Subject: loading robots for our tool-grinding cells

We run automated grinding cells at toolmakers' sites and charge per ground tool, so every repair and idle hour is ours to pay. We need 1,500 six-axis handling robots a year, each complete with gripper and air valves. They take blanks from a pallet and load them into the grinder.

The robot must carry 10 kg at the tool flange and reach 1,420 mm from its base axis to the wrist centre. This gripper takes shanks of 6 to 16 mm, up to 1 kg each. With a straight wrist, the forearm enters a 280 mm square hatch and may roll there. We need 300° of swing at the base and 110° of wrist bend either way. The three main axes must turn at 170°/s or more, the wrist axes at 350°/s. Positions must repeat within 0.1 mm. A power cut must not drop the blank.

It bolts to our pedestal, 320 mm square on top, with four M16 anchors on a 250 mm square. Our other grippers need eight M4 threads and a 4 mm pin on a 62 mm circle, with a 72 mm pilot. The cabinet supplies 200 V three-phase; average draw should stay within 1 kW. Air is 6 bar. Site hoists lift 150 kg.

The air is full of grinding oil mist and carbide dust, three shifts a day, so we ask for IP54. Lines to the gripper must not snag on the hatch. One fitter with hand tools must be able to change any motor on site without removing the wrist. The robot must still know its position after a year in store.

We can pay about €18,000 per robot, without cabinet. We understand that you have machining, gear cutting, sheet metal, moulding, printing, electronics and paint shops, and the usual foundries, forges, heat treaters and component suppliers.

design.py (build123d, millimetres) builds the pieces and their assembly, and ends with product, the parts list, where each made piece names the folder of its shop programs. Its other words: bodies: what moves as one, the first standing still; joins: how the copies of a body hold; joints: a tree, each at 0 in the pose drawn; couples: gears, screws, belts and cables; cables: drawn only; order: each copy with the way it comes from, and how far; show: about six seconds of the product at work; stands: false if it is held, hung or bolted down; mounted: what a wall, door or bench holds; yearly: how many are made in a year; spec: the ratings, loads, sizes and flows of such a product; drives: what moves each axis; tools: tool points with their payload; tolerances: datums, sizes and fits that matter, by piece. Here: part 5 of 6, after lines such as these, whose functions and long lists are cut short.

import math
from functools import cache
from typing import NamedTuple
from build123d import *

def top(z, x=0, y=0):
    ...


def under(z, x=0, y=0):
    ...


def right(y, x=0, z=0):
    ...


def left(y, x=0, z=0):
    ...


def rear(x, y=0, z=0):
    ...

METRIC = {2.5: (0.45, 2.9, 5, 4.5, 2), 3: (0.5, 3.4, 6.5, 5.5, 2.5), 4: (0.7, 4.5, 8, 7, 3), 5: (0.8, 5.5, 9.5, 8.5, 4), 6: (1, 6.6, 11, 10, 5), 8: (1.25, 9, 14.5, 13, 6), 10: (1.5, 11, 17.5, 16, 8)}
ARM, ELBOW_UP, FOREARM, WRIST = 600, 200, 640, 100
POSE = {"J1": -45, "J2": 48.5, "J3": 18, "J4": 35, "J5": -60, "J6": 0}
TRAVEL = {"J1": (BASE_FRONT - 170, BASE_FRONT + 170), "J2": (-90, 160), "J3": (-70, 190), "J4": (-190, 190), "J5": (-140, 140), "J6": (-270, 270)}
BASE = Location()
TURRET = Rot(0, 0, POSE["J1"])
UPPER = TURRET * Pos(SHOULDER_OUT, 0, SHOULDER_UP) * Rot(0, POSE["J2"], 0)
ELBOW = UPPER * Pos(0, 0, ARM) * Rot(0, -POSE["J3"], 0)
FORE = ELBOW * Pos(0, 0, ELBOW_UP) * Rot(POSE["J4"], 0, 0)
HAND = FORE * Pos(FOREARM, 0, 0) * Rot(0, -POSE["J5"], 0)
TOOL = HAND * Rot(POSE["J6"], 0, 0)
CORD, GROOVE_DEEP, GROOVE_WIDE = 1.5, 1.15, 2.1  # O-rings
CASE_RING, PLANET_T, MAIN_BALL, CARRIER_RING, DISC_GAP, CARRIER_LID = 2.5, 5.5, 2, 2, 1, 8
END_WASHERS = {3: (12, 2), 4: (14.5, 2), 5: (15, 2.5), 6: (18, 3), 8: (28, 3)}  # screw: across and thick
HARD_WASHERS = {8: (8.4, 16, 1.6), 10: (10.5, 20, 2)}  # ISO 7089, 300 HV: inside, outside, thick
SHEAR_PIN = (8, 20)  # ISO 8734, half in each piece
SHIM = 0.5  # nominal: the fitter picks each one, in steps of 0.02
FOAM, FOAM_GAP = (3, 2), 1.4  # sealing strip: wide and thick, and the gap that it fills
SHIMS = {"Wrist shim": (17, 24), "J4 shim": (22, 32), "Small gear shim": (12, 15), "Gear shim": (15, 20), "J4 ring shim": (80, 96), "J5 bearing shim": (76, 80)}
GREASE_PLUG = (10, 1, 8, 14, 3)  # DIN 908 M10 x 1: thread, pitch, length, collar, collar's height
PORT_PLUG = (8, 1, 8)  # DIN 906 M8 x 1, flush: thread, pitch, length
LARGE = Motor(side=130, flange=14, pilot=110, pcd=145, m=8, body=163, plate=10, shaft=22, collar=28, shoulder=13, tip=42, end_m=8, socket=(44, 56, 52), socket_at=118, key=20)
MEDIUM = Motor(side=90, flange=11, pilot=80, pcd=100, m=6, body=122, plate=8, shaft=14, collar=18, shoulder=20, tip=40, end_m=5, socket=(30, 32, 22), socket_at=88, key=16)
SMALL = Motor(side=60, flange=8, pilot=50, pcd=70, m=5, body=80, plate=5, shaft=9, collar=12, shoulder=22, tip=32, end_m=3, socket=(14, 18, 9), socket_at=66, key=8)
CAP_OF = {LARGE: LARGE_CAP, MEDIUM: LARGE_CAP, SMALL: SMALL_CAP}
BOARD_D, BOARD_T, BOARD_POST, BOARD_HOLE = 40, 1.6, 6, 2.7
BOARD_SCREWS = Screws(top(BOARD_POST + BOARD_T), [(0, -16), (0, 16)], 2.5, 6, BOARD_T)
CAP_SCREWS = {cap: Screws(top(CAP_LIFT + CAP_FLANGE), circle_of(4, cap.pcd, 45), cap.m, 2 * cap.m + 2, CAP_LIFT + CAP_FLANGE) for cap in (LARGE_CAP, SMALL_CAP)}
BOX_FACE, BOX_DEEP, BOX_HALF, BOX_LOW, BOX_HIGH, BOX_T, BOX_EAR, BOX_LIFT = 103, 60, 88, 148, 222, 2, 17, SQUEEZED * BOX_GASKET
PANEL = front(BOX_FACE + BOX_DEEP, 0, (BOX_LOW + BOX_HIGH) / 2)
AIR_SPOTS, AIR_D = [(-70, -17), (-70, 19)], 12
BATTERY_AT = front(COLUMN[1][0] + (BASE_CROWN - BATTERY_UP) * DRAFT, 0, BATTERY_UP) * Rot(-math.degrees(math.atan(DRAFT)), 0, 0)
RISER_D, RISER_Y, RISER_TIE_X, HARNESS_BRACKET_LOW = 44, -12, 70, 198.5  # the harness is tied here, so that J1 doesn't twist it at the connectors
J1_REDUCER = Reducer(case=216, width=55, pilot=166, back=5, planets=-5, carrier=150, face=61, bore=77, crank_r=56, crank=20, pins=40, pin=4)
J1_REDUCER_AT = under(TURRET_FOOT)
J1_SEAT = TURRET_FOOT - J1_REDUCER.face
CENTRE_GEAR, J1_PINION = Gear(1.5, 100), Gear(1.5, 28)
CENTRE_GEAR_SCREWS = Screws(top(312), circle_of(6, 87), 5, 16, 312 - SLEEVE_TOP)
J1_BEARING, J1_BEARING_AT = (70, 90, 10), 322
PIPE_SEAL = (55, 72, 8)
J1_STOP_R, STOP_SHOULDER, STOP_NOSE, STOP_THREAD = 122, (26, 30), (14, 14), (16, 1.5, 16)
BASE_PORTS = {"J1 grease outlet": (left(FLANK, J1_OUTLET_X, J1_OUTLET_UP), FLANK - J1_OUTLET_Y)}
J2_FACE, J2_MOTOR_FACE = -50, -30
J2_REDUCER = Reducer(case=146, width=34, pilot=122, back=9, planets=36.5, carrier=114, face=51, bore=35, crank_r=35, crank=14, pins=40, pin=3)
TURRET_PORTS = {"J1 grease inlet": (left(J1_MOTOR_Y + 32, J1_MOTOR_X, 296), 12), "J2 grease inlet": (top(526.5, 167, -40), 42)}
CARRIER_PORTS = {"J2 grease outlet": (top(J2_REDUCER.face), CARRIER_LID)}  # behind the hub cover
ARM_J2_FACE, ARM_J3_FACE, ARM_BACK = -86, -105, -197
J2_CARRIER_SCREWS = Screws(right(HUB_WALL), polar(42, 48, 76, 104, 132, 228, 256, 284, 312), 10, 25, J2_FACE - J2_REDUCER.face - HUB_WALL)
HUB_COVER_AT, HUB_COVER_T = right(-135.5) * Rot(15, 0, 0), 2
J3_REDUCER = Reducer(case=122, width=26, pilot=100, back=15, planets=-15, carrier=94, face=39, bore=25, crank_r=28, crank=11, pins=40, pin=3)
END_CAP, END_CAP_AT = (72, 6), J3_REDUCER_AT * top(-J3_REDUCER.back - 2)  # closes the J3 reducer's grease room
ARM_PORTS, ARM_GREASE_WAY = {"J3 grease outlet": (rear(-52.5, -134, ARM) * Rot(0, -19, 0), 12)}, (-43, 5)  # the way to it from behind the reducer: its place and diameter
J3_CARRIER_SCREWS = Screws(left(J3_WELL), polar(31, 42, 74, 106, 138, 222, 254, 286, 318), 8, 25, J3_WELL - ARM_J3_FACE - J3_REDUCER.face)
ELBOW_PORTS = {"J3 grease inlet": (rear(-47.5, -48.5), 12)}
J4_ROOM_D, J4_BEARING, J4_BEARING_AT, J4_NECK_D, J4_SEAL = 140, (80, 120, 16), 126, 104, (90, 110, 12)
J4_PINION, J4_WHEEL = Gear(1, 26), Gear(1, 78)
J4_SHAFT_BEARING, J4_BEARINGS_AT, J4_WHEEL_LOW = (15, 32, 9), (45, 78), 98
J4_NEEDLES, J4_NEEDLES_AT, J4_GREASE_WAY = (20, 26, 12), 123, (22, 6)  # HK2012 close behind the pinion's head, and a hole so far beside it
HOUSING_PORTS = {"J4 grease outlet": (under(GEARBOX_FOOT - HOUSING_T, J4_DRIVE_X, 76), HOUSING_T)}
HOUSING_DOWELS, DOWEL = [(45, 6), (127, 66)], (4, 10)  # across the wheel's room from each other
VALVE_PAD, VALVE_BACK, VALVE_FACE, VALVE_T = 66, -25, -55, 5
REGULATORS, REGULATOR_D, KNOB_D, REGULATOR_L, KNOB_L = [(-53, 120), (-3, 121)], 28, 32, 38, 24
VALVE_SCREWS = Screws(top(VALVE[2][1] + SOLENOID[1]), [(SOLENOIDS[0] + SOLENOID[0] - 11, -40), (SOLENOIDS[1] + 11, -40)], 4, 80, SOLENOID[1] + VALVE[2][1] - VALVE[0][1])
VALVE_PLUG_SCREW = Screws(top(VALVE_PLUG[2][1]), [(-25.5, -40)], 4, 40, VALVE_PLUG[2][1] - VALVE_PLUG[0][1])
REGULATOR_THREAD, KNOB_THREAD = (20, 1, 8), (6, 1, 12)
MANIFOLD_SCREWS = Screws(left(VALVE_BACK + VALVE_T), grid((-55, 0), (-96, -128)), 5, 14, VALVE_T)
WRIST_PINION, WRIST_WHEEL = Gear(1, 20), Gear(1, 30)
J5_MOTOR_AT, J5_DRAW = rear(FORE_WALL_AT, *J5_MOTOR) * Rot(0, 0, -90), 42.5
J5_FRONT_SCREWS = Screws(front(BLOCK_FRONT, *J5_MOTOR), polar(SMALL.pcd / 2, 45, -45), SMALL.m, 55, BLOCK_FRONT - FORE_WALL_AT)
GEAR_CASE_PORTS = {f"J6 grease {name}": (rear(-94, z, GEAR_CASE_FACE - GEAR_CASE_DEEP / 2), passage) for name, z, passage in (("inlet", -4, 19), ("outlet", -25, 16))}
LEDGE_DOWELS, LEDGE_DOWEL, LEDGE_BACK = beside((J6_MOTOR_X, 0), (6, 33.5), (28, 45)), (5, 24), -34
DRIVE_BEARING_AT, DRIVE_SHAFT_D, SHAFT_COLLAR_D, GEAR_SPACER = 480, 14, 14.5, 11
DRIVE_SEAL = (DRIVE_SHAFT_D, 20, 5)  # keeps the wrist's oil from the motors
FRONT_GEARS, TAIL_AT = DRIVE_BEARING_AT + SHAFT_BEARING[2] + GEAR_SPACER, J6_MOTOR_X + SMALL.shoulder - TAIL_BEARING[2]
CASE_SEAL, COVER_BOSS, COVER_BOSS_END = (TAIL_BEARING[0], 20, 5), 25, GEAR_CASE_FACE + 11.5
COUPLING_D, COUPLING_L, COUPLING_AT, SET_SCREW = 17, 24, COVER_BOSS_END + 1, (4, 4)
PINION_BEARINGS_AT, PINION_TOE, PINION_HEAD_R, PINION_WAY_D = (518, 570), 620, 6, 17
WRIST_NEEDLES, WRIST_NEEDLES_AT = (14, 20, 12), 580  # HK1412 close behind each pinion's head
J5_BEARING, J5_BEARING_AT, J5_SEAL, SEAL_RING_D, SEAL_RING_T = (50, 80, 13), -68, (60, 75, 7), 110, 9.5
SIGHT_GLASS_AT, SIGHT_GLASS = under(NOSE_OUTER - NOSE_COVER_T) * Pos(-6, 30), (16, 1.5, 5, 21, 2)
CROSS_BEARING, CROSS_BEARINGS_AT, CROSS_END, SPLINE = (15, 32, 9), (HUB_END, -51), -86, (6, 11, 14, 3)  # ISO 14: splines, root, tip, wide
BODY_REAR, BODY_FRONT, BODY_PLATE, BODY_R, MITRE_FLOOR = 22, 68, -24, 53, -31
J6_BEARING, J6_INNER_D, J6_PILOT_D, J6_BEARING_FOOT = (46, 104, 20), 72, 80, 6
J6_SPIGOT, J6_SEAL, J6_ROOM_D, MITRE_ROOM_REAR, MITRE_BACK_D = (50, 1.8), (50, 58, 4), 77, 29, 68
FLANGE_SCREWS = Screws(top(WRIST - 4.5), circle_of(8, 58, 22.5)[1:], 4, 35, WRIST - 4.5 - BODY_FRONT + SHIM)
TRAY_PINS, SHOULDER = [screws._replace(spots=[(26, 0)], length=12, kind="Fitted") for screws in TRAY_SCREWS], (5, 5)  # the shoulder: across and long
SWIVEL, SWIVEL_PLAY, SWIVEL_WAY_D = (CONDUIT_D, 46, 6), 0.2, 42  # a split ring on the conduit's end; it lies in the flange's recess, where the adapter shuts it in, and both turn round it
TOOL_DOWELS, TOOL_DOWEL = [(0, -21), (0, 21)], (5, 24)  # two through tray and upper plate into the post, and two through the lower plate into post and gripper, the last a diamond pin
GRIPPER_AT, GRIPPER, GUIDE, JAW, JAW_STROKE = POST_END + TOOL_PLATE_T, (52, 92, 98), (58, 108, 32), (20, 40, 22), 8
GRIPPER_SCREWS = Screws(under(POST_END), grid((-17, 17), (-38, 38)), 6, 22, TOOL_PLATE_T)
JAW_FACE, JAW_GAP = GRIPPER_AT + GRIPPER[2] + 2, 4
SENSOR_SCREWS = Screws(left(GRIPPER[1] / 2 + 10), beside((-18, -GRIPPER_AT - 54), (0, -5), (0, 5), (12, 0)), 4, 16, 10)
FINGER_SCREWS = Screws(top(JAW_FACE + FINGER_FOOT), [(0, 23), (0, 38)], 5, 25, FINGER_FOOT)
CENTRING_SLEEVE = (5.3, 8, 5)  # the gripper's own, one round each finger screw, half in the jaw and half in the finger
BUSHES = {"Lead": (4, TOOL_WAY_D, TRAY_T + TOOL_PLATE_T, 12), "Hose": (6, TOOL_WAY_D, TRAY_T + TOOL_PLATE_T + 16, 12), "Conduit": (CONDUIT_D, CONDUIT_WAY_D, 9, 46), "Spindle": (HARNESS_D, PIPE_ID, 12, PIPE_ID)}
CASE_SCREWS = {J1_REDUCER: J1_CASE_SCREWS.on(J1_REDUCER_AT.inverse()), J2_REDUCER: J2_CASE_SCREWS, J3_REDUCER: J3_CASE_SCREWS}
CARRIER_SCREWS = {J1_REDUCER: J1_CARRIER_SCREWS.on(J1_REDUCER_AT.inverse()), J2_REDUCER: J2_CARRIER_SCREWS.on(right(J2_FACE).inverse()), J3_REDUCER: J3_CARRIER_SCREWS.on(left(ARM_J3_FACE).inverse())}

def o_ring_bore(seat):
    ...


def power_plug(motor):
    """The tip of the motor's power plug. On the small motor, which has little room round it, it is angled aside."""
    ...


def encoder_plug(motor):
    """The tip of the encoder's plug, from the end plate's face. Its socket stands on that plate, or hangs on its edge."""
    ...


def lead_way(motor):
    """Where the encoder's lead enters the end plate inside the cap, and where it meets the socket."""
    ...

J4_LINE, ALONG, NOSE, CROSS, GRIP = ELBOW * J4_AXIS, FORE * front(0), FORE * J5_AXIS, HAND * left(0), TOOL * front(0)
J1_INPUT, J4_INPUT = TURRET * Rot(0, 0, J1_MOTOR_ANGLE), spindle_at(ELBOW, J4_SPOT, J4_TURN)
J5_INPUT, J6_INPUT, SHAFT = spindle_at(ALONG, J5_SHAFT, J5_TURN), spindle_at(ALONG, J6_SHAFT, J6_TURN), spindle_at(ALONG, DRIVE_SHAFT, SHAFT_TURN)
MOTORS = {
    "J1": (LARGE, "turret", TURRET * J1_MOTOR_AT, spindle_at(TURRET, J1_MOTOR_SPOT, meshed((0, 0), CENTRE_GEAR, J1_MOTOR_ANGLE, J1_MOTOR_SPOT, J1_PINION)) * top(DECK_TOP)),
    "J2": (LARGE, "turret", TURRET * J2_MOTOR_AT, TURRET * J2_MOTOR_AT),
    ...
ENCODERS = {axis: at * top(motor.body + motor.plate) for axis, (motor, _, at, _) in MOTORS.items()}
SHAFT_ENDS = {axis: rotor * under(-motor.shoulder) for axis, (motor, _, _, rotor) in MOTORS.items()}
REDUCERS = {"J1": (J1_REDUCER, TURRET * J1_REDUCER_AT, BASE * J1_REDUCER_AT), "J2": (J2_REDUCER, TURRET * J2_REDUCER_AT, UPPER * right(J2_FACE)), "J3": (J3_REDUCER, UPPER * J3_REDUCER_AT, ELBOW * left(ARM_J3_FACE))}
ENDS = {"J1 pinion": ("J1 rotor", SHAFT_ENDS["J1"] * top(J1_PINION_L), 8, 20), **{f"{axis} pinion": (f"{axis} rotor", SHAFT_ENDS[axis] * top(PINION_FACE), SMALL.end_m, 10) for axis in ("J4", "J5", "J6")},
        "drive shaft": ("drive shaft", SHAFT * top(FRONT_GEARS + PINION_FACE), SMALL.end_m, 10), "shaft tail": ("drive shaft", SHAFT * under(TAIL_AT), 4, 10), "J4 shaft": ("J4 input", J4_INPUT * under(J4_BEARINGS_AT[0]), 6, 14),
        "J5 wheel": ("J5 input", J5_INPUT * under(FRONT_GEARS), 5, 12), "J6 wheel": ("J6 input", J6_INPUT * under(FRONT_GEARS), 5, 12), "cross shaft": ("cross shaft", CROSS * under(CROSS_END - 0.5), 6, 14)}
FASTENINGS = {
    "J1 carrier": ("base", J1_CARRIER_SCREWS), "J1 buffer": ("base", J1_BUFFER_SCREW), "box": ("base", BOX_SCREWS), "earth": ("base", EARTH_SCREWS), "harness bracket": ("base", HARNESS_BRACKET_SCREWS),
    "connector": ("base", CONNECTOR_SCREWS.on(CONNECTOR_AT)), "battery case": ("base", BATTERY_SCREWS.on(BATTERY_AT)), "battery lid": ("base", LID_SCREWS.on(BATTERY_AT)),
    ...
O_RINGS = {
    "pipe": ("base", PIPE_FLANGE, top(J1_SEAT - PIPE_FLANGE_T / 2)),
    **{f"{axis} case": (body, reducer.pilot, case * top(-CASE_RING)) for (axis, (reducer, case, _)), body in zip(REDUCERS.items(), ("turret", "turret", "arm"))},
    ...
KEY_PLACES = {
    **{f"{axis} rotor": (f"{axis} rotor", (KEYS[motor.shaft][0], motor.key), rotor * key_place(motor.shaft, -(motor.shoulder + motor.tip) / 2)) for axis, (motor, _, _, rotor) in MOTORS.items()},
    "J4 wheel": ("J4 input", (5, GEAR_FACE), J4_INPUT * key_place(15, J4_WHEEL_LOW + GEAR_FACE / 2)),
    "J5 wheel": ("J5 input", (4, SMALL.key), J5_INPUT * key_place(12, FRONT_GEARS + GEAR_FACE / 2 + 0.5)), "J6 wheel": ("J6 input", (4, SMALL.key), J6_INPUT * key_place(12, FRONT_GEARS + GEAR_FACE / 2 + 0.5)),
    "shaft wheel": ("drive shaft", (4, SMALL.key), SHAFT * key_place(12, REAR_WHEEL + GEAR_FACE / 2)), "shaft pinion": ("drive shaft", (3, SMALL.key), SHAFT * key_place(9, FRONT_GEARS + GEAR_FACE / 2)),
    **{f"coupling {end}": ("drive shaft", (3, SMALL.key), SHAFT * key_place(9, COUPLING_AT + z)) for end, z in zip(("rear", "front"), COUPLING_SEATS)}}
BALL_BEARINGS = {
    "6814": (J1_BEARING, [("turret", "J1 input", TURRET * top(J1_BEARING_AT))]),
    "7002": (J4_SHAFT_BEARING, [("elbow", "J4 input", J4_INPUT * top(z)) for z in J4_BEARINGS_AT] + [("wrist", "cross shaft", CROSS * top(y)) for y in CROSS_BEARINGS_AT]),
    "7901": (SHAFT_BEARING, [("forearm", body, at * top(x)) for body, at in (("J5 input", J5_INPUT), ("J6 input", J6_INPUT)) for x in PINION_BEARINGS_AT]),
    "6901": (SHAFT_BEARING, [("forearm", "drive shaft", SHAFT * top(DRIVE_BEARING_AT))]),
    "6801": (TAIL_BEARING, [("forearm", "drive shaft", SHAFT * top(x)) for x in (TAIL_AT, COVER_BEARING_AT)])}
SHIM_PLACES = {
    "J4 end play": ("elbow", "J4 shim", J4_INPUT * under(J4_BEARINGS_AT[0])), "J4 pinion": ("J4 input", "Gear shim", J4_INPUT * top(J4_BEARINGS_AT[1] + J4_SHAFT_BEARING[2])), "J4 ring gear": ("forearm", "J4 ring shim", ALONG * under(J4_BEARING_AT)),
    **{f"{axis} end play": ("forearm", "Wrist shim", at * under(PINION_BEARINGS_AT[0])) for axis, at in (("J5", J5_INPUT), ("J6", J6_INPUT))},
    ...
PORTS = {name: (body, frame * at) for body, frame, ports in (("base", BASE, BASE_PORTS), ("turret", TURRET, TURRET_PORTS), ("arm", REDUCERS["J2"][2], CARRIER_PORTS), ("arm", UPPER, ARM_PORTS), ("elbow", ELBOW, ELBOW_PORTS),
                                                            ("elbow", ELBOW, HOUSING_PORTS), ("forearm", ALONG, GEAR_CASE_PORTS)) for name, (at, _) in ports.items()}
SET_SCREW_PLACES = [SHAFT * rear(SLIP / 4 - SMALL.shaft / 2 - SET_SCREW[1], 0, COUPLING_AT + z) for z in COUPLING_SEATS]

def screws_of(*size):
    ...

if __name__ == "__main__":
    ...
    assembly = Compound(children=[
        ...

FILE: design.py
        *screws_of("Cap", 5, 25),  # Cap screw M5x25
        *screws_of("Cap", 5, 30),  # Cap screw M5x30
        *screws_of("Cap", 5, 55),  # Cap screw M5x55
        *screws_of("Cap", 6, 10),  # Cap screw M6x10
        *screws_of("Cap", 6, 16),  # Cap screw M6x16
        *screws_of("Cap", 6, 22),  # Cap screw M6x22
        *screws_of("Cap", 6, 25),  # Cap screw M6x25
        *screws_of("Cap", 6, 30),  # Cap screw M6x30
        *screws_of("Cap", 6, 40),  # Cap screw M6x40
        *screws_of("Cap", 6, 45),  # Cap screw M6x45
        *screws_of("Cap", 6, 80),  # Cap screw M6x80
        *screws_of("Cap", 8, 20),  # Cap screw M8x20
        *screws_of("Cap", 8, 25),  # Cap screw M8x25
        *screws_of("Cap", 10, 25),  # Cap screw M10x25
        *screws_of("Cap", 10, 35),  # Cap screw M10x35
        *screws_of("Cap", 10, 50),  # Cap screw M10x50
        *screws_of("Cap", 10, 60),  # Cap screw M10x60
        *screws_of("Fitted", 4, 12),  # Fitted screw M4x12
        *screws_of("Stainless", 4, 10),  # Stainless screw M4x10
    ])


# ---------------------------------------------------------------- Names of the copies
def numbered(names):
    """Numbers the copies of each piece in their order."""
    counts, copies = {}, {}
    for label, name in names:
        counts[name] = counts.get(name, 0) + 1
        copies.setdefault(label, []).append(f"{name}-{counts[name]}")
    return copies


def many(name, *numbers):
    return [f"{name}-{k}" for k in numbers]


def screw_name(screws):
    return f"{screws.kind} screw M{screws.m}x{screws.length}"


MOTOR_NAMES = {LARGE: "Large", MEDIUM: "Medium", SMALL: "Small"}
MOTOR_PARTS = ("frame", "stator", "winding", "brake", "bearing", "bearing", "end plate", "socket")
SCREW = numbered((label, screw_name(screws)) for label, (_, screws) in FASTENINGS.items() for _ in screws.spots)
O_RING = numbered((label, f"O-ring {seat}") for label, (_, seat, _) in O_RINGS.items())
KEY = numbered((label, "Key {}x{}".format(*size)) for label, (_, size, _) in KEY_PLACES.items())
WASHER = numbered((label, f"End washer M{m}") for label, (_, _, m, _) in ENDS.items())
HARD_WASHER = numbered((axis, f"Hard washer M{screws.m}") for axis, screws in (("J2", J2_CARRIER_SCREWS), ("J3", J3_CARRIER_SCREWS)) for _ in screws.spots)
SHIMMED = numbered((label, name) for label, (_, name, _) in SHIM_PLACES.items())
PLUG = numbered((label, "Port plug") for label in PORTS)
MOTOR = numbered((axis, "J5 motor frame" if (axis, part) == ("J5", "frame") else f"{MOTOR_NAMES[row[0]]} motor {part}") for axis, row in MOTORS.items() for part in MOTOR_PARTS)
ROTOR = numbered((axis, f"{MOTOR_NAMES[row[0]]} motor rotor") for axis, row in MOTORS.items())
BOARD = numbered((axis, "Encoder board") for axis in MOTORS)
CAP = numbered((axis, "Small encoder cap" if row[0] is SMALL else "Large encoder cap") for axis, row in MOTORS.items())
GASKET = numbered((axis, "Small cap gasket" if row[0] is SMALL else "Large cap gasket") for axis, row in MOTORS.items())
CARRIER = numbered((axis, f"{axis} {part}") for axis in REDUCERS for part in ("reducer carrier", "cycloid disc", "cycloid disc", "crank", "crank"))
VALVES = ["Manifold-1", "Valve-1", "Valve plug-1", *many("Solenoid", 1, 2), *many("Regulator", 1, 2), *many("Regulator knob", 1, 2)]


def bearing(number, k=1):
    return [f"Bearing {number} outer ring-{k}", f"Bearing {number} inner ring-{k}"]


# ---------------------------------------------------------------- Pieces
YELLOW, GREY, BLACK, RED, BLUE = "#e9c21f paint", "#3f4448 paint", "black paint", "#c8202a plastic", "#3f86cf plastic"
A356, ALLOY, GEAR_STEEL, C45, DC01, S355 = "aluminium A356", "aluminium 6061-T6", "case-hardening steel 16MnCr5", "steel C45", "steel DC01", "structural steel S355"
# The A356 castings come from the foundry heat-treated to T6; the shop's own furnace has no such step
MADE = {
    ("cast iron", GREY): ["Base"], ("ductile iron", YELLOW): ["Turret"], (A356, YELLOW): ["Upper arm", "Elbow housing", "Forearm", "Wrist housing", "Wrist body"],
    (GEAR_STEEL, "steel"): ["Centre gear", "J1 pinion", "J4 pinion", "J4 wheel", "Wrist pinion", "Wrist wheel"],
    (C45, "steel"): ["Cable pipe", "Spindle", "Bearing retainer", "Drive shaft", "Wheel shaft", "Coupling"], (C45, YELLOW): ["Wrist hub"], (C45, "blackened steel"): ["Tool flange"], (ALLOY, "black"): ["Finger"],
    ("free-cutting steel 11SMnPb30", "steel"): ["J4 wheel spacer", "J4 inner spacer", "J4 outer spacer", "Gear spacer", "Wrist inner spacer", "Wrist outer spacer", "Cross spacer"],
    (ALLOY, YELLOW): ["Rear cover", "Seal ring", "Wrist cover", "Pinion housing"], (ALLOY, "aluminium"): ["Cover spacer", "Bearing cap", "Motor plate", "Gear cover", "Tool adapter", "Upper plate", "Post", "Lower plate"],
    (S355, YELLOW): ["Turret cover", "Turret bracket", "Hub cover", "Arm cover", "Elbow bracket", "J4 motor cover"], (DC01, "#5a6068 paint"): ["Connector box", "Harness bracket"],
    ("stainless steel 304", "stainless steel"): ["Tray", "Valve bracket"], ("PBT-GF30", RED): ["Large encoder cap", "Small encoder cap"], ("PC-ABS", "#e9c21f plastic"): ["Forearm cover"], ("FR4", "green"): ["Encoder board"],
    ("rubber NBR", "black rubber"): ["Box gasket", "Large cap gasket", "Small cap gasket"]}


def thread(at, d, pitch, length, male=False):
    return {"male": male, "d": d, "pitch": pitch, "from": list(at.position), "to": list((at * top(-length)).position)}


def threads_for(screws):
    pitch = METRIC[screws.m][0]
    return [thread(at * top(-screws.grip), screws.m, pitch, screws.length - screws.grip + 1.5 * pitch) for at in screws.places()]


def end_thread(z, m):
    return [thread(under(z), m, METRIC[m][0], 3 * m)]


def bought(name, material, finish, grams, threads=None):
    return {"bought": name, "material": material, "finish": finish, "grams": grams, **({"threads": threads} if threads else {})}


def motor_pieces(motor, name, grams):
    rows = (("frame", "aluminium", BLACK, None), ("stator", "electrical steel", "steel", None), ("winding", "copper", "copper", None), ("brake", "steel", "blackened steel", None), ("bearing", "bearing steel", "steel", None),
            ("end plate", "aluminium", "#c8202a paint", threads_for(BOARD_SCREWS) + threads_for(CAP_SCREWS[CAP_OF[motor]])), ("socket", "PA66", "black plastic", None), ("rotor", "steel", "steel", end_thread(-motor.tip, motor.end_m)))
    return {f"{MOTOR_NAMES[motor]} motor {part}": bought(name, material, finish, weight, threads) for (part, material, finish, threads), weight in zip(rows, grams)}


def reducer_pieces(axis, name, grams):
    reducer = REDUCERS[axis][0]
    outlet = [thread(top(reducer.face), *PORT_PLUG[:2], CARRIER_LID + 2)] * (axis == "J2")
    rows = (("reducer case", BLACK, threads_for(CASE_SCREWS[reducer]) if axis == "J1" else None), ("reducer carrier", "blackened steel", None if axis == "J1" else threads_for(CARRIER_SCREWS[reducer]) + outlet),
            ("cycloid disc", "steel", None), ("crank", "steel", None), ("input gear", "steel", threads_for(CENTRE_GEAR_SCREWS.on(J1_REDUCER_AT.inverse())) if axis == "J1" else None))
    return {f"{axis} {part}": bought(name, "steel", finish, weight, threads) for (part, finish, threads), weight in zip(rows, grams)}


def unit(name, material, *parts):
    return {part: bought(name, material, *rest) for part, *rest in parts}


SMALL_MOTOR = motor_pieces(SMALL, "AC servo motor 200 V 0.35 kW, 0.65 N m, 60 flange, with shaft seal, 24 V brake 1 N m and encoder socket", (250, 250, 130, 240, 16, 38, 4, 300))
PIECES = {
    **{name: {"folder": name.lower().replace(" ", "_"), "material": material, "finish": finish} for (material, finish), names in MADE.items() for name in names},
    **motor_pieces(LARGE, "AC servo motor 200 V 2.5 kW, 8 N m, 130 flange, with shaft seal, 24 V brake 12 N m and encoder socket", (2300, 2300, 1200, 2200, 200, 350, 10, 2550)),
    **motor_pieces(MEDIUM, "AC servo motor 200 V 0.75 kW, 2 N m, 90 flange, with shaft seal, 24 V brake 4.5 N m and encoder socket", (880, 870, 450, 850, 70, 140, 10, 950)),
    **SMALL_MOTOR, "J5 motor frame": {**SMALL_MOTOR["Small motor frame"], "threads": threads_for(J5_FRONT_SCREWS.on(J5_MOTOR_AT.inverse()))},
    # The J2 and J3 reducers are the robot maker's own pattern: 60 and 54 long, they fill the hubs and are 8% smaller across than catalogue units of these ratings
    **reducer_pieces("J1", "hollow cycloidal reducer 32.54 to 1, 490 N m", (8000, 3600, 780, 210, 1250)),
    **reducer_pieces("J2", "cycloidal reducer 126 to 1, 412 N m", (1640, 3250, 300, 105, 215)),
    **reducer_pieces("J3", "cycloidal reducer 141 to 1, 245 N m", (950, 1920, 150, 65, 150)),
    # These four are open pairs of gears, not boxed reducers
    **unit("hypoid reducer set 25 to 1, lapped pair", "steel", ("J4 hypoid pinion", "steel", 220, end_thread(J4_BEARINGS_AT[0] + 0.5, 6)), ("J4 ring gear", "steel", 1380)),
    **unit("hypoid reducer set 50 to 1, lapped pair", "steel", ("J5 hypoid pinion", "steel", 112, end_thread(FRONT_GEARS + 0.5, 5)), ("J5 ring gear", "steel", 255)),
    **unit("hypoid reducer set 22 to 1, lapped pair", "steel", ("J6 hypoid pinion", "steel", 112, end_thread(FRONT_GEARS + 0.5, 5)), ("J6 ring gear", "steel", 210)),
    **unit("spiral mitre gearbox set 1 to 1, lapped pair", "steel", ("Mitre pinion", "steel", 265, end_thread(CROSS_END, 6)), ("Mitre wheel", "steel", 610, threads_for(FLANGE_SCREWS))),
    **unit("crossed roller bearing 80 x 120 x 16, split outer ring", "bearing steel", ("J4 bearing outer ring", "steel", 402), ("J4 bearing inner ring", "steel", 298)),
    **unit("crossed roller bearing 50 x 80 x 13, split outer ring, 20.9 kN", "bearing steel", ("J5 bearing outer ring", "steel", 157), ("J5 bearing inner ring", "steel", 113)),
    **unit("sealed bolted crossed roller bearing 46 x 104 x 20", "bearing steel", ("J6 bearing outer ring", BLACK, 460), ("J6 bearing inner ring", "blackened steel", 380)),
    **unit("deep groove ball bearing 6814, 70 x 90 x 10", "bearing steel", ("Bearing 6814 outer ring", "steel", 85), ("Bearing 6814 inner ring", "steel", 50)),
    **unit("angular contact ball bearing 7002 A, 15 x 32 x 9, matched for a back-to-back pair", "bearing steel", ("Bearing 7002 outer ring", "steel", 21), ("Bearing 7002 inner ring", "steel", 9)),
    **unit("angular contact ball bearing 7901 A, 12 x 24 x 6, matched for a back-to-back pair", "bearing steel", ("Bearing 7901 outer ring", "steel", 7.5), ("Bearing 7901 inner ring", "steel", 3.5)),
    **{f"Bearing {number} {ring} ring": {"bought": f"BEARING {number}"} for number in ("6901", "6801") for ring in ("outer", "inner")},
    **{name: bought("drawn cup needle bearing HK{0}{2}, {0} x {1} x {2}".format(*size), "bearing steel", "steel", grams) for name, size, grams in (("J4 needle bearing", J4_NEEDLES, 14), ("Wrist needle bearing", WRIST_NEEDLES, 10.5))},
    **{name: bought("rotary shaft seal {} x {} x {}, type A".format(*size), "rubber FKM", "black rubber", grams)
       for name, size, grams in (("Pipe seal", PIPE_SEAL, 22), ("J4 seal", J4_SEAL, 55), ("J5 seal", J5_SEAL, 18), ("J6 seal", J6_SEAL, 4), ("Drive shaft seal", DRIVE_SEAL, 1.5), ("Wheel shaft seal", CASE_SEAL, 1.8))},
    "End cap": bought("rubber-coated sealing end cap {} x {}".format(*END_CAP), "rubber NBR", "black rubber", 30),
    **{f"O-ring {seat}": {"bought": f"ORING {o_ring_bore(seat)}x{CORD}"} for _, seat, _ in O_RINGS.values()},
    **{"Key {}x{}".format(*size): bought("parallel key DIN6885 A {0} x {0} x {1}".format(*size), C45, "steel", round(size[0] ** 2 * size[1] * 0.007, 1)) for _, size, _ in KEY_PLACES.values()},
    **{f"End washer M{m}": bought(f"shaft end washer M{m}, {d} x {t}", "steel", "zinc steel", round(d * d * t * 0.0055, 1)) for m, (d, t) in END_WASHERS.items()},
    "Earth washer": bought("large washer M6, 18 x 1.6", "steel", "zinc steel", 2.8),
    **{name: bought(f"precision shim ring {d} x {outside} x {SHIM}", "steel", "steel", round((outside ** 2 - d ** 2) * SHIM * 0.0062, 1)) for name, (d, outside) in SHIMS.items()},
    "Mitre shim": bought(f"laminated flange shim {J6_SPIGOT[0]} x {MITRE_BACK_D} x {SHIM}", "steel", "steel", 6),
    "Cover strip": bought("self-adhesive closed-cell EPDM sealing strip {} x {}".format(*FOAM), "foam", "black rubber", 1),
    "Circlip": bought("bore circlip DIN 472 24 x 1.2, groove 25.2 x 1.3", "spring steel", "blackened spring steel", 1.4),
    "Dowel": {"bought": "ISO2338 {}x{}".format(*DOWEL)}, "Ledge dowel": {"bought": "ISO2338 {}x{}".format(*LEDGE_DOWEL)}, "Tool dowel": {"bought": "ISO2338 {}x{}".format(*TOOL_DOWEL)},
    **{name: bought("hardened and ground dowel pin {} x {}, steel, with an s6 shank and a diamond end".format(*size), "hardened steel, 60 HRC", "ground steel", grams)
       for name, size, grams in (("Diamond dowel", DOWEL, 0.8), ("Tool diamond pin", TOOL_DOWEL, 2.9), ("Ledge diamond pin", LEDGE_DOWEL, 3.4))},
    "Shear pin": bought("hardened dowel pin {} m6 x {}, steel, ISO 8734".format(*SHEAR_PIN), "hardened steel, 60 HRC", "ground steel", 7.9),
    **{f"Hard washer M{m}": {"bought": f"ISO7089 M{m}", "material": "hardened steel, 300 HV", "finish": "blackened steel"} for m in HARD_WASHERS},
    "Centring sleeve": bought("hardened centring sleeve {} x {} h6 x {}".format(*CENTRING_SLEEVE), "steel", "ground steel", 1.1), "Set screw": {"bought": "ISO4026 M{}x{}".format(*SET_SCREW), "finish": "blackened steel"},
    # Its rib, which lies in one of the conduit's corrugations, is not drawn
    "Conduit swivel": bought("split swivel ring for corrugated conduit, {} x {} x {}".format(*SWIVEL), "PA66", "black plastic", 5),
    "Grease plug": bought("screw plug DIN908 M10x1, steel, hexagon socket 5, with captive seal", "steel", "blackened steel", 7.3, [thread(top(0), *GREASE_PLUG[:3], male=True)]),
    "Port plug": bought("taper screw plug DIN906 M8x1, steel, hexagon socket 4", "steel", "blackened steel", 2.7, [thread(top(0), *PORT_PLUG, male=True)]),
    "Sight glass": bought("oil sight glass M16x1.5, with captive seal", "aluminium", "#5b3a1c plastic", 5, [thread(top(0), *SIGHT_GLASS[:3], male=True)]),
    "Buffer": bought("stop buffer 26 x 26 with 18 mm spigot, steel with a polyurethane jacket", "steel", "black rubber", 70),
    "Stop pin": bought("hardened shouldered stop pin 14 x 14, shoulder 26 x 30, M16x1.5", "steel", "blackened steel", 160, [thread(top(0), *STOP_THREAD, male=True)]),
    **{name: {**bought(f"cable tie 4.8 x {length}, nylon, 220 N", "pa66", "black plastic", 1.5), "flexible": True} for name, length in (("Harness tie", 200), ("Sleeve tie", 250), ("Riser tie", 300))},
    **{f"{kind} bush": bought("split rubber grommet {} x {} x {}".format(*BUSHES[kind]), "rubber NBR", "black rubber", grams) for kind, grams in (("Lead", 1.2), ("Hose", 1.6), ("Spindle", 23))},
    "Conduit bush": bought("split self-lubricating snap-in guide bush with wiper lip, {} x {} x {}".format(*BUSHES["Conduit"]), "TPU", "black rubber", 7),
    "Connector": bought("heavy-duty modular connector size 24 B, gasketed housing and hood, 500 V: 6 x 40 A, 16 x 16 A, 17 x 10 A, 25 signal contacts and earth", "aluminium", "#3a3d42 paint", 750),
    "Air inlet": bought("push-in bulkhead fitting M12x1, 6 mm tube, 10 bar", "brass", "brass", 28, [thread(top(0), AIR_D, 1, 18, male=True)]),
    "Air inlet nut": bought("lock nut M12x1", "brass", "nickel", 3, [thread(top(4), AIR_D, 1, 4)]),
    "Battery case": bought("gasketed panel battery case for four C cells, 6 V, with contacts and 0.5 A resettable fuse", "ABS", "black plastic", 60), "Battery lid": bought("battery case lid with contacts", "ABS", "black plastic", 14),
    "Cell": bought("alkaline cell LR14, 1.5 V", "steel", "nickel", 66), "Clinch nut": {"bought": "CLINCH M4"}, "Plate nut": {"bought": "ISO4032 M4"},
    "Manifold": bought("single valve manifold with two regulator ports, 10 bar", "aluminium", "aluminium", 330,
                       threads_for(MANIFOLD_SCREWS) + threads_for(VALVE_SCREWS) + [thread(right(VALVE_FACE, *spot), *REGULATOR_THREAD[:2], REGULATOR_THREAD[2] + 2) for spot in REGULATORS]),
    "Valve": bought("5/2 spool valve, 8 bar", "aluminium", "#a9a6b4 paint", 170, threads_for(VALVE_PLUG_SCREW)), "Valve plug": bought("valve plug 24 V, 3 poles", "PA66", BLUE, 30),
    "Solenoid": bought("pilot solenoid 24 V 2 W", "PA66", "#3a3b45 plastic", 90),
    **unit("cartridge pressure regulator M20x1, 0.5 to 8 bar, with push-lock knob", "aluminium", ("Regulator", "chrome", 70, [thread(top(0), *REGULATOR_THREAD, male=True), thread(under(REGULATOR_L), *KNOB_THREAD, male=True)]),
           ("Regulator knob", BLUE, 15, [thread(under(REGULATOR_L), *KNOB_THREAD[:2], KNOB_THREAD[2] + 2)])),
    **unit("two-jaw parallel gripper, pneumatic cylinder, 8 mm a jaw, 6 bar", "aluminium", ("Gripper body", "#8f897c paint", 1250, threads_for(GRIPPER_SCREWS) + threads_for(SENSOR_SCREWS)), ("Jaw", "blackened steel", 160, threads_for(FINGER_SCREWS))),
    "Grip sensor": bought("inductive sensor 24 V 15 mA, PNP", "PA66", "black plastic", 15),
    # The four screws that close the wrist's oil holes have a sealing ring under their heads
    **{screw_name(screws): {"bought": f"{'ISO4762' if screws.kind == 'Cap' else 'ISO7380'} M{screws.m}x{screws.length}", "finish": "stainless steel" if screws.kind == "Stainless" else "blackened steel"} for _, screws in FASTENINGS.values()},
    "Fitted screw M4x12": bought("button head shoulder screw {} h7 x {}, M4".format(*SHOULDER), "stainless steel", "stainless steel", 1.9, [thread(top(-SHOULDER[1]), 4, METRIC[4][0], TRAY_PINS[0].length - SHOULDER[1], male=True)])}

# ---------------------------------------------------------------- Bodies and joints
BODIES = {
    "base": ["Base-1", "Connector box-1", "Cable pipe-1", *CARRIER["J1"], "Buffer-1"],
    "turret": ["Turret-1", "Turret cover-1", "Turret bracket-1", "J1 reducer case-1", "J2 reducer case-1", "Pipe seal-1", "Grease plug-1", "Stop pin-1", *many("Buffer", 2, 3), "Sleeve tie-1"],
    "arm": ["Upper arm-1", "Hub cover-1", "Arm cover-1", *many("Cover spacer", 1, 2, 3, 4), *CARRIER["J2"], "J3 reducer case-1", "End cap-1", *many("Harness tie", 1, 2, 3, 4, 5),
            *many("Shear pin", 1, 2), *HARD_WASHER["J2"]],
    "elbow": ["Elbow housing-1", "Elbow bracket-1", "Valve bracket-1", "Pinion housing-1", "Bearing cap-1", "J4 motor cover-1", "J4 outer spacer-1", "Bearing retainer-1", "Rear cover-1", *CARRIER["J3"],
              "J4 bearing outer ring-1", "Pipe seal-2", "J4 seal-1", "Dowel-1", "Diamond dowel-1", "Grease plug-2", "J4 needle bearing-1", "Buffer-4", "Sleeve tie-2", *VALVES, *many("Shear pin", 3, 4), *HARD_WASHER["J3"]],
    "forearm": ["Forearm-1", "Spindle-1", "J4 ring gear-1", "J4 bearing inner ring-1", "Forearm cover-1", "Cover strip-1", "Motor plate-1", "Gear cover-1", "Ledge dowel-1", "Ledge diamond pin-1", "Wrist housing-1", "Seal ring-1", "Wrist cover-1", *many("Wrist outer spacer", 1, 2),
                "J5 bearing outer ring-1", "J5 seal-1", *many("Circlip", 1, 2, 3), "Dowel-2", "Diamond dowel-2", "Sight glass-1", "Drive shaft seal-1", "Wheel shaft seal-1", *many("Wrist needle bearing", 1, 2), "Spindle bush-1", "Conduit bush-1"],
    "wrist": ["Wrist body-1", "Wrist hub-1", "J5 ring gear-1", "J5 bearing inner ring-1", "J6 bearing outer ring-1", "J6 seal-1", "Dowel-3", *many("Grease plug", 3, 4)],
    "tool": ["Tool flange-1", "Mitre wheel-1", "Mitre shim-1", "Dowel-4", "J6 bearing inner ring-1", "Tool adapter-1", "Tray-1", "Upper plate-1", "Post-1", "Lower plate-1", "Gripper body-1", "Grip sensor-1", "Lead bush-1", *many("Hose bush", 1, 2),
             *many("Tool dowel", 1, 2, 3), "Tool diamond pin-1", *many("Plate nut", 1, 2, 3, 4), "Conduit swivel-1"],
    "jaw 1": ["Jaw-1", "Finger-1", *many("Centring sleeve", 1, 2)], "jaw 2": ["Jaw-2", "Finger-2", *many("Centring sleeve", 3, 4)],
    "J1 input": ["J1 input gear-1", "Centre gear-1"], "J4 input": ["J4 hypoid pinion-1", "J4 wheel-1", "J4 wheel spacer-1", "J4 inner spacer-1"],
    "J5 input": ["J5 hypoid pinion-1", "Wrist wheel-1", "Gear spacer-1", "Wrist inner spacer-1"], "J6 input": ["J6 hypoid pinion-1", "Wrist wheel-2", "Gear spacer-2", "Wrist inner spacer-2"],
    "drive shaft": ["Drive shaft-1", "Wheel shaft-1", "Coupling-1", *many("Set screw", 1, 2), "Wrist wheel-3", "Wrist pinion-3", "Gear spacer-3"], "cross shaft": ["Mitre pinion-1", "J6 ring gear-1", "Cross spacer-1"]}
ROTOR_GEARS = dict(zip(MOTORS, ("J1 pinion-1", "J2 input gear-1", "J3 input gear-1", "J4 pinion-1", "Wrist pinion-1", "Wrist pinion-2")))
for axis, (_, body, _, _) in MOTORS.items():
    BODIES[body] += MOTOR[axis] + BOARD[axis] + GASKET[axis] + CAP[axis]
    BODIES[f"{axis} rotor"] = [*ROTOR[axis], ROTOR_GEARS[axis]]
for table, names in ((FASTENINGS, SCREW), (O_RINGS, O_RING), (KEY_PLACES, KEY), (ENDS, WASHER), (SHIM_PLACES, SHIMMED), (PORTS, PLUG)):
    for label, row in table.items():
        BODIES[row[0]] += names[label]
for number, (_, copies) in BALL_BEARINGS.items():
    for k, row in enumerate(copies, 1):
        for body, ring in zip(row, bearing(number, k)):
            BODIES[body].append(ring)


def way(at, sign=1):
    return [round(v, 9) for v in Plane(at).z_dir * sign]


def hinge(name, on, moves, at):
    travel = {"range": [end - POSE[name] for end in TRAVEL[name]]} if name in TRAVEL else {}
    return {"name": name, "type": "hinge", "on": on, "moves": moves, "at": list(at.position), "axis": way(at), **travel}


JOINTS = [
    hinge("J1", "base", "turret", top(J1_SEAT + J1_REDUCER.face / 2)), hinge("J2", "turret", "arm", UPPER * left(J2_FACE - J2_REDUCER.width / 2)), hinge("J3", "arm", "elbow", ELBOW * right(ARM_J3_FACE + J3_REDUCER.width / 2)),
    hinge("J4", "elbow", "forearm", ALONG * top(J4_BEARING_AT + J4_BEARING[2] / 2)), hinge("J5", "forearm", "wrist", CROSS * under(J5_BEARING_AT + J5_BEARING[2] / 2)), hinge("J6", "wrist", "tool", GRIP * top(BODY_FRONT + J6_BEARING[2] / 2)),
    *({"name": f"jaw {k}", "type": "slide", "on": "tool", "moves": f"jaw {k}", "at": list((GRIP * top(JAW_FACE)).position), "axis": way(GRIP * datum(0)), "range": [0, JAW_STROKE]} for k, datum in ((1, left), (2, right))),
    *(hinge(name, on, name, at) for name, on, at in (("J1 input", "turret", J1_INPUT * top(J1_BEARING_AT)), ("J4 input", "elbow", J4_INPUT * top(J4_BEARINGS_AT[1])), ("J5 input", "forearm", J5_INPUT * top(PINION_BEARINGS_AT[1])),
                                                     ("cross shaft", "wrist", CROSS * top(CROSS_BEARINGS_AT[1])), ("J6 input", "forearm", J6_INPUT * top(PINION_BEARINGS_AT[1])), ("drive shaft", "forearm", SHAFT * top(DRIVE_BEARING_AT)))),
    *(hinge(f"{axis} rotor", body, f"{axis} rotor", SHAFT_ENDS[axis]) for axis, (_, body, _, _) in MOTORS.items())]


def geared(follows, drive, ratio, *between, unit=False):
    return {"follows": follows, "drive": drive, "ratio": ratio, "between": list(between), **({"unit": True} if unit else {})}


WRIST_STAGE = -WRIST_WHEEL.teeth / WRIST_PINION.teeth
COUPLES = [
    geared("J1 input", "J1", -32.54, "J1 input gear-1", "J1 reducer carrier-1", unit=True), geared("J1 rotor", "J1 input", CENTRE_GEAR.teeth / J1_PINION.teeth, "J1 pinion-1", "Centre gear-1"),
    geared("J2 rotor", "J2", -126, "J2 input gear-1", "J2 reducer carrier-1", unit=True), geared("J3 rotor", "J3", 141, "J3 input gear-1", "J3 reducer carrier-1", unit=True),
    geared("J4 input", "J4", 25, "J4 hypoid pinion-1", "J4 ring gear-1", unit=True), geared("J4 rotor", "J4 input", -J4_WHEEL.teeth / J4_PINION.teeth, "J4 pinion-1", "J4 wheel-1"),
    geared("J5 input", "J5", 50, "J5 hypoid pinion-1", "J5 ring gear-1", unit=True), geared("J5 rotor", "J5 input", WRIST_STAGE, "Wrist pinion-1", "Wrist wheel-1"),
    # This train also turns as J5 does, and the controller makes up for it; only its turning with J6 is listed here
    geared("cross shaft", "J6", 1, "Mitre pinion-1", "Mitre wheel-1", unit=True), geared("J6 input", "cross shaft", 22, "J6 hypoid pinion-1", "J6 ring gear-1", unit=True),
    geared("drive shaft", "J6 input", WRIST_STAGE, "Wrist pinion-3", "Wrist wheel-2"), geared("J6 rotor", "drive shaft", WRIST_STAGE, "Wrist pinion-2", "Wrist wheel-3")]

# axis: rated and peak torque in N m, degrees a second. The reducers limit J1 and J2, the motors the others; the wrist's peaks are what its bearings, keys and splines bear.
# J2 is over its rating, at half its peak, only when it is stretched out level with the full payload.
RATINGS = {"J1": (490, 1225, 210), "J2": (412, 1029, 190), "J3": (220, 612, 210), "J4": (39, 78, 400), "J5": (34, 68, 400), "J6": (24, 40, 600)}
DRIVES = [*({"joint": axis, "by": [MOTOR[axis][1], *ROTOR[axis]], "rated": rated, "peak": peak, "speed": speed, "brake": True, **({"with": "J5"} if axis == "J6" else {})} for axis, (rated, peak, speed) in RATINGS.items()),
          # One piston moves both jaws, through a wedge inside the gripper
          *({"joint": f"jaw {k}", "by": ["Gripper body-1", f"Jaw-{k}"], "rated": 330, "peak": 330, "speed": 100} for k in (1, 2))]

JOINS = [*([a, b, "press"] for a, b in (("Pipe seal-1", "Turret-1"), ("Pipe seal-2", "Rear cover-1"), ("J4 seal-1", "Elbow housing-1"), ("J5 seal-1", "Seal ring-1"), ("Drive shaft seal-1", "Forearm-1"), ("End cap-1", "Upper arm-1"),
                                        ("Spindle bush-1", "Spindle-1"), *((bush, "Upper plate-1") for bush in ("Lead bush-1", *many("Hose bush", 1, 2))),
                                        *((nut, "Connector box-1") for nut in many("Clinch nut", 1, 2, 3, 4)),
                                        ("Bearing 6814 inner ring-1", "Centre gear-1"), ("Bearing 7002 outer ring-3", "Wrist hub-1"), ("Bearing 7002 outer ring-4", "Wrist hub-1"),
                                        ("J4 needle bearing-1", "Elbow housing-1"), *((cup, "Wrist housing-1") for cup in many("Wrist needle bearing", 1, 2)), ("J6 seal-1", "Wrist body-1"), ("Wheel shaft seal-1", "Gear cover-1"),
                                        *((pin, "Motor plate-1") for pin in ("Ledge dowel-1", "Ledge diamond pin-1")), ("Dowel-4", "Tool flange-1"), *((pin, "Post-1") for pin in (*many("Tool dowel", 1, 2, 3), "Tool diamond pin-1")),
                                        *((f"Shear pin-{k}", f"{axis} reducer carrier-1") for k, axis in enumerate(("J2", "J2", "J3", "J3"), 1)),
                                        ("Dowel-1", "Pinion housing-1"), ("Diamond dowel-1", "Pinion housing-1"), ("Dowel-2", "Forearm-1"), ("Diamond dowel-2", "Forearm-1"), ("Dowel-3", "Wrist hub-1"))),
         *([tie, "Arm cover-1", "tie"] for tie in many("Harness tie", 1, 2, 3, 4, 5)), ["Sleeve tie-1", "Turret bracket-1", "tie"], ["Sleeve tie-2", "Elbow bracket-1", "tie"], ["Riser tie-1", "Harness bracket-1", "tie"],
         ["Cover strip-1", "Forearm-1", "glue"], ["Conduit bush-1", "Forearm-1", "snap"]]


# ---------------------------------------------------------------- Order of assembly
def put(copies, at=None, travel=60):
    """Brings copies in against the z axis of a datum."""
    return {"put": [copies] if isinstance(copies, str) else copies, **({"from": way(at), "travel": travel} if at else {})}


def led(copies, frame, *moves):
    """Brings copies in by several moves, given from their place outward."""
    return {"put": [copies] if isinstance(copies, str) else copies, "path": [list((frame * Pos(*move)).position - frame.position) for move in moves]}

def screwed(*labels, travel=40):
    return [put(SCREW[label], FASTENINGS[label][1].seat, FASTENINGS[label][1].length + travel) for label in labels]


def sealed(*labels):
    return [{"put": O_RING[label], "in_place": "opened"} for label in labels]


def plugged(*labels):
    return [put(PLUG[label], PORTS[label][1], 30) for label in labels]


def keyed(label):
    return put(KEY[label], KEY_PLACES[label][2], 20)


def closed(label):
    return [put(WASHER[label], ENDS[label][1], 30), *screwed(label)]


def built(name, steps, at=None, travel=60):
    return [{"group": name, "steps": steps}, *([put(f"@{name}", at, travel)] if at else [])]


def motor_steps(axis):
    at, end = ENCODERS[axis], SHAFT_ENDS[axis]
    return [put(MOTOR[axis] + ROTOR[axis]), put(BOARD[axis], at, 30), *screwed(f"{axis} board"), put(GASKET[axis], at, 30), put(CAP[axis], at, 40), *screwed(f"{axis} cap"), *sealed(f"{axis} motor"), keyed(f"{axis} rotor")]


def pinion_steps(axis):
    return [put(ROTOR_GEARS[axis], SHAFT_ENDS[axis], 60), *(screwed(f"{axis} input gear") if axis in ("J2", "J3") else closed(f"{axis} pinion"))]


def reducer_steps(axis, *more):
    return [put([f"{axis} reducer case-1", *CARRIER[axis], *more]), *sealed(f"{axis} case", f"{axis} carrier")]


def wrist_pinion_steps(axis, k):
    back = ALONG * under(0)
    return [put(f"Wrist needle bearing-{k}", back, 120)] + built(f"{axis} pinion shaft", [
        put(f"{axis} hypoid pinion-1"), put(SHIMMED[f"{axis} pinion"], back, 100), put(bearing("7901", 2 * k), back, 100), put(f"Wrist inner spacer-{k}", back, 100), put(f"Wrist outer spacer-{k}", back, 100), put(bearing("7901", 2 * k - 1), back)], back, 140) + [
        put(SHIMMED[f"{axis} end play"], back), {"put": [f"Circlip-{k}"], "in_place": "opened"}]


UP, DOWN, FORWARD, BACKWARD, INWARD, OUTWARD = top(0), under(0), ALONG, ALONG * under(0), CROSS, CROSS * under(0)
ORDER = [
    put("Base-1"), *plugged(*BASE_PORTS), *built("pipe", [put("Cable pipe-1"), *sealed("pipe")], UP), *built("J1 reducer", reducer_steps("J1", "J1 input gear-1"), UP, 140), *screwed("J1 carrier"),
    put("Centre gear-1", UP), *screwed("centre gear"), put(bearing("6814"), UP), put("Buffer-1", UP), *screwed("J1 buffer"),
    *built("turret", [put("Turret-1"), put("Stop pin-1", DOWN), *plugged(*TURRET_PORTS)], UP, 130), put("Pipe seal-1", UP), *screwed("J1 case"), put("Grease plug-1", UP, 30), put("Turret bracket-1", UP), *screwed("turret bracket"),
    *built("J1 motor", motor_steps("J1") + pinion_steps("J1"), UP, 250), *screwed("J1 motor"),
    *built("J2 reducer", reducer_steps("J2") + [*plugged(*CARRIER_PORTS), put(many("Shear pin", 1, 2), TURRET * right(0))], TURRET * right(0), 90), *screwed("J2 case"), put(many("Buffer", 2, 3), TURRET * right(0), 90), *screwed("J2 buffers"), put("Turret cover-1", TURRET * right(0), 160), *screwed("turret cover"),
    put("Upper arm-1", TURRET * right(0)), put(HARD_WASHER["J2"], TURRET * right(0)), *screwed("J2 carrier"),
    *built("J2 motor", motor_steps("J2") + pinion_steps("J2"), TURRET * left(0), 250), *screwed("J2 motor"), put("Hub cover-1", UPPER * HUB_COVER_AT), *screwed("hub cover"),
    put("End cap-1", UPPER * left(0)), *plugged(*ARM_PORTS), *built("J3 reducer", reducer_steps("J3") + [put(many("Shear pin", 3, 4), UPPER * left(0))], UPPER * left(0)), *screwed("J3 case"),
    *built("elbow", [put("Elbow housing-1"), put("Buffer-4", ELBOW * right(0)), *screwed("J3 buffer"), put("Elbow bracket-1", ELBOW * right(0)), *screwed("elbow bracket"),
                     put("Grease plug-2", ELBOW), *plugged(*ELBOW_PORTS), put("J4 needle bearing-1", ELBOW * DOWN), put(["J4 bearing outer ring-1", "J4 bearing inner ring-1"], BACKWARD, 240), put("Bearing retainer-1", BACKWARD, 240), *screwed("retainer", travel=160), put("J4 seal-1", FORWARD)], UPPER * left(0)),
    put(HARD_WASHER["J3"], UPPER * left(0)), *screwed("J3 carrier"),
    put("Spindle-1", FORWARD, 140), put("Spindle bush-1", FORWARD), put(SHIMMED["J4 ring gear"], BACKWARD, 240), put("J4 ring gear-1", BACKWARD, 240), put("Forearm-1", FORWARD), *screwed("J4 ring gear"), put("Conduit bush-1", FORWARD, 100),
    *built("rear cover", [put("Rear cover-1"), put("Pipe seal-2", FORWARD), *sealed("rear cover")], BACKWARD), *screwed("rear cover"),
    *built("J4 drive", [
        put("Pinion housing-1"), put(["Dowel-1", "Diamond dowel-1"], ELBOW), *plugged(*HOUSING_PORTS), put(bearing("7002", 2), ELBOW * DOWN), put("J4 outer spacer-1", ELBOW * DOWN),
        *built("J4 motor", motor_steps("J4") + pinion_steps("J4"), ELBOW * DOWN, 80), *screwed("J4 motor"),
        *built("J4 pinion shaft", [put("J4 hypoid pinion-1"), keyed("J4 wheel"), put("J4 wheel-1", ELBOW * DOWN), put("J4 wheel spacer-1", ELBOW * DOWN), put(SHIMMED["J4 pinion"], ELBOW * DOWN)], ELBOW),
        put("J4 inner spacer-1", ELBOW * DOWN, 130), led(bearing("7002", 1), ELBOW, (0, 0, -20), (0, 60, 0)), *closed("J4 shaft"), led(SHIMMED["J4 end play"], ELBOW, (0, 0, -12), (0, 60, 0)), led("Bearing cap-1", ELBOW, (0, 0, -12), (0, 80, 0)), *screwed("bearing cap")], ELBOW * DOWN, 250),
    *screwed("pinion housing", travel=200), *built("J3 motor", motor_steps("J3") + pinion_steps("J3"), UPPER * left(0), 220), *screwed("J3 motor"), put("J4 motor cover-1", ELBOW * DOWN, 160), *screwed("J4 motor cover"),
    *built("J5 motor", motor_steps("J5") + pinion_steps("J5")), led("@J5 motor", FORE, (-J5_DRAW, 0, 0), (0, -90, 0)), *screwed("J5 motor"),
    *built("J6 drive", [
        put("Motor plate-1"), *plugged(*GEAR_CASE_PORTS),
        *built("wheel shaft", [put("Wheel shaft-1"), put(bearing("6801", 2), BACKWARD), put(SHIMMED["cover bearing"], BACKWARD), keyed("shaft wheel"), put("Wrist wheel-3", BACKWARD),
                               put(SHIMMED["shaft wheel"], BACKWARD), put(bearing("6801"), BACKWARD), *closed("shaft tail")], FORWARD),
        *built("J6 motor", motor_steps("J6") + pinion_steps("J6"), BACKWARD), *screwed("J6 motor"),
        *built("gear cover", [put("Gear cover-1"), put("Wheel shaft seal-1", FORWARD)], FORWARD), *screwed("gear cover"), keyed("coupling rear")], FORE * right(0), 90),
    put(["Ledge dowel-1", "Ledge diamond pin-1"], FORE * right(0)), *screwed("motor plate"), led("Coupling-1", FORE, (COUPLING_L / 2, 0, 0), (0, -90, 0)), put("Drive shaft seal-1", FORWARD),
    *built("drive shaft", [put("Drive shaft-1"), keyed("coupling front"), put(bearing("6901"), FORWARD)], FORWARD, 170), {"put": ["Circlip-3"], "in_place": "opened"}, put(many("Set screw", 1, 2), SET_SCREW_PLACES[0], 70),
    put("Gear spacer-3", FORWARD), keyed("shaft pinion"), put("Wrist pinion-3", FORWARD), *closed("drive shaft"),
    put(["Dowel-2", "Diamond dowel-2"], FORWARD),
    *built("wrist housing", [
        put("Wrist housing-1"), put("J5 ring gear-1", OUTWARD), *wrist_pinion_steps("J5", 1), *wrist_pinion_steps("J6", 2),
        *(step for k, axis in ((1, "J5"), (2, "J6")) for step in (put(f"Gear spacer-{k}", BACKWARD), led(KEY[f"{axis} wheel"], KEY_PLACES[f"{axis} wheel"][2], (0, 0, 3), (-40, 0, 0)), put(f"Wrist wheel-{k}", BACKWARD), *closed(f"{axis} wheel")))], FORWARD),
    *screwed("wrist housing", "J5 motor front", travel=160), *screwed("outer wrist"),
    put(SHIMMED["J5 ring gear"], INWARD, 130), put(["J5 bearing outer ring-1", "J5 bearing inner ring-1"], INWARD, 130), put(SHIMMED["J5 bearing"], INWARD, 130), put("Seal ring-1", INWARD, 130), *screwed("seal ring"), put("J5 seal-1", INWARD, 130),
    *built("wrist body", [
        put("Wrist body-1"), put(many("Grease plug", 3, 4), HAND * rear(0), 30), put("J6 seal-1", GRIP), put("Mitre wheel-1", GRIP), put("Mitre shim-1", GRIP),
        put(["J6 bearing outer ring-1", "J6 bearing inner ring-1"], GRIP), *screwed("J6 bearing"), put("Tool flange-1", GRIP), *screwed("tool flange"), put("Dowel-4", GRIP),
        *built("wrist hub", [put("Wrist hub-1"), put("Dowel-3", INWARD), *sealed("wrist hub"), put(bearing("7002", 4), INWARD), *built("mitre pinion", [put("Mitre pinion-1"), put(SHIMMED["mitre pinion"], OUTWARD)], INWARD),
                             put("Cross spacer-1", OUTWARD), put(bearing("7002", 3), OUTWARD)], OUTWARD),
        *screwed("wrist hub")], INWARD, 150),
    *screwed("J5 ring gear"), put(SHIMMED["J6 ring gear"], OUTWARD), put("J6 ring gear-1", OUTWARD), *closed("cross shaft"),
    *built("wrist cover", [put("Wrist cover-1"), *sealed("wrist cover"), *screwed("oil plugs"), put("Sight glass-1", OUTWARD)], OUTWARD), *screwed("wrist cover"),
    put("Cover strip-1", FORE * right(0)), led("Forearm cover-1", FORE, (-0.6, 0, 0), (0, -60, 0)), *screwed("forearm cover"),
    *built("arm cover", [put("Arm cover-1"), {"put": many("Harness tie", 1, 2, 3, 4, 5), "in_place": "tied"}]), put(many("Cover spacer", 1, 2, 3, 4), UPPER * right(0)), put("@arm cover", UPPER * right(0)), *screwed("arm cover"),
    {"put": many("Sleeve tie", 1, 2), "in_place": "tied"}, put(many("Earth washer", 1, 2), PANEL), *screwed("earth"),
    put("Harness bracket-1", PANEL), *screwed("harness bracket"), {"put": ["Riser tie-1"], "in_place": "tied"},
    put("Battery case-1", BATTERY_AT, 70), *screwed("battery case"), put(many("Cell", 1, 2, 3, 4), BATTERY_AT), put("Battery lid-1", BATTERY_AT), *screwed("battery lid"), put("Box gasket-1", PANEL),
    *built("connector box", [put("Connector box-1"), put(many("Clinch nut", 1, 2, 3, 4), PANEL * DOWN, 80), put(many("Air inlet", 1, 2), PANEL), put(many("Air inlet nut", 1, 2), PANEL * DOWN, 80),
                             put("Connector-1", PANEL), *screwed("connector")], PANEL), *screwed("box"),
    put("Valve bracket-1", ELBOW, 220), *screwed("valve bracket"),
    *built("valves", [put("Manifold-1"), put("Valve-1", ELBOW), put(many("Solenoid", 1, 2), ELBOW), *screwed("valve"), put("Valve plug-1", ELBOW), *screwed("valve plug"),
                      *(put([f"Regulator-{k}", f"Regulator knob-{k}"], ELBOW * right(0)) for k in (1, 2))], ELBOW, 160), *screwed("manifold"),
    put("Conduit swivel-1", GRIP), put("Tool adapter-1", GRIP), *screwed("adapter"),
    *built("gripper", [put("Post-1"), put(many("Tool dowel", 1, 2), GRIP * DOWN), put(["Tool dowel-3", "Tool diamond pin-1"], GRIP), put("Lower plate-1", GRIP), *screwed("post foot"), put(["Gripper body-1", "Jaw-1", "Jaw-2"], GRIP), *screwed("gripper"),
                       put("Grip sensor-1", GRIP * left(0)), *screwed("sensor"), put(many("Centring sleeve", 1, 2, 3, 4), GRIP), put(many("Finger", 1, 2), GRIP), *screwed("finger 1", "finger 2"),
                       *built("tray", [put("Upper plate-1"), put("Tray-1", GRIP * DOWN), *screwed("upper plate"), put(many("Plate nut", 1, 2, 3, 4), GRIP * DOWN, 80)], GRIP * DOWN),
                       *screwed("post top"), put(["Lead bush-1", *many("Hose bush", 1, 2)], GRIP * DOWN, 80)], GRIP), *screwed(*(f"tray {k}" for k in range(8)))]

# ---------------------------------------------------------------- Cables
# Supply, all from the cabinet through the one connector on the base; each rail has its breaker or fuse there, and its contactors open the first two rails when a stop button or the door switch opens.
#   200 V three-phase from six servo amplifiers: J1 and J2 11 A (40 A peak, 2.5 mm2) on the six 40 A contacts; J3 4 A (16 A, 1 mm2) and J4 to J6 2.5 A (9 A, 0.75 mm2) on twelve 16 A contacts; one power cable a motor
#   24 V, 4 A from the brake outputs: 0.9 A for J1 and J2, 0.6 A for J3, 0.3 A for J4 to J6; twelve 10 A contacts, and two cores in each power cable
#   5 V, 0.5 A from the servo card: 40 mA an encoder board, with an RS-485 pair; 24 signal contacts, one encoder cable a motor, and a lead from its socket to the board
#   6 V from four cells in the base: the boards' turn counters while the 5 V is off, under 10 uA each and 0.5 Ah a year in all; a lead to the connector's back, and a core in each encoder cable
#   24 V, 1 A from the tool outputs and inputs: two valve solenoids of 85 mA and the grip sensor; five 10 A contacts, the valve lead and the sensor lead
#   earth: the screw inside the connector box to the connector's frame, and a core in each power cable. Air at 6 bar: two inlets to the regulators, two hoses from the valve to the gripper
FRAMES = {"base": BASE, "turret": TURRET, "arm": UPPER, "elbow": ELBOW, "forearm": FORE, "wrist": HAND, "tool": TOOL}


def on(body, *points):
    return [(body, (FRAMES[body] * Pos(*p)).position) for p in points]


def bearings_along(course):
    steps = [(b[1] - a[1]).normalized() for a, b in zip(course, course[1:])]
    return [steps[0], *((a + b).normalized() for a, b in zip(steps, steps[1:])), steps[-1]]


def strand(course, u, v):
    """The way of one cable in a bundle, at (u, v) from its middle."""
    side, points = Vector(0, 1, 0), []
    for (body, p), ahead in zip(course, bearings_along(course)):
        side = (side - ahead * side.dot(ahead)).normalized()
        points.append((body, p + side * u + ahead.cross(side) * v))
    return points


def cable(d, finish, *courses):
    course = [point for leg in courses for point in leg]
    return {"d": d, "finish": finish, "through": [[body, list(p), list(ahead)] for (body, p), ahead in zip(course, bearings_along(course))]}


def plug_of(axis, encoder=False):
    """Where a cable ends on a motor's power or encoder socket."""
    motor, body, at, _ = MOTORS[axis]
    return [(body, (ENCODERS[axis] * encoder_plug(motor) if encoder else at * power_plug(motor)).position)]


def board_lead(axis):
    motor, body, _, _ = MOTORS[axis]
    (inside, outside), low = lead_way(motor), -motor.plate / 2
    return [(body, (ENCODERS[axis] * Pos(x, 0, z)).position) for x, z in ((outside, low), (inside + 2, low), (inside, 2), (inside - 2, 10), (17, 13), (12, BOARD_POST + BOARD_T))]


RISER = on("base", (RISER_TIE_X, RISER_Y, HARNESS_BRACKET_LOW - 2 * BOX_T - RISER_D / 2), (24, -3, 180), (2, 0, 208), (0, 0, 235)) + on("turret", (0, 0, 325), (0, 0, 352))
GATE = on("turret", (-12, -4, 384), (-46, -12, 396))
SHOULDER_LOOP = on("turret", (-72, -45, 380), (-67, -92, 365), (-63, -124, 358), (-48, -160, 333), (-10, -196, 315), (58, -220, 320), (124, -218, 362), (163, -203, 424)) + on("arm", (0, -180, 72), (0, -172, 135))
ALONG_ARM = on("arm", (0, -184, 185), (0, -188, 245), (0, -188, 462))
ELBOW_LOOP = on("arm", (0, -187, 535), (-24, -194, 574), (-28, -200, 608), (2, -200, 630)) + on("elbow", (50, -188, 22), (85, -164, 24), (110, -127, 35), (129, -104, 56.5), (144, -103, 78))
UNDER_BARREL = on("elbow", (154, -86, 100), (156, -40, 104), (157, 60, 104), (136, 110, 104), (84, 114, 104), (36, 106, 110), (16, 72, 124))
TO_VALVES = on("elbow", (104, -112, 52), (92, -96, 84), (80, -93, 114), (56, -88, 132), (38, -68, 128))
SPINDLE_WAY = on("elbow", (48, 0, ELBOW_UP)) + on("forearm", (150, 0, 0), (174, 0, 0), (196, 0, 0))
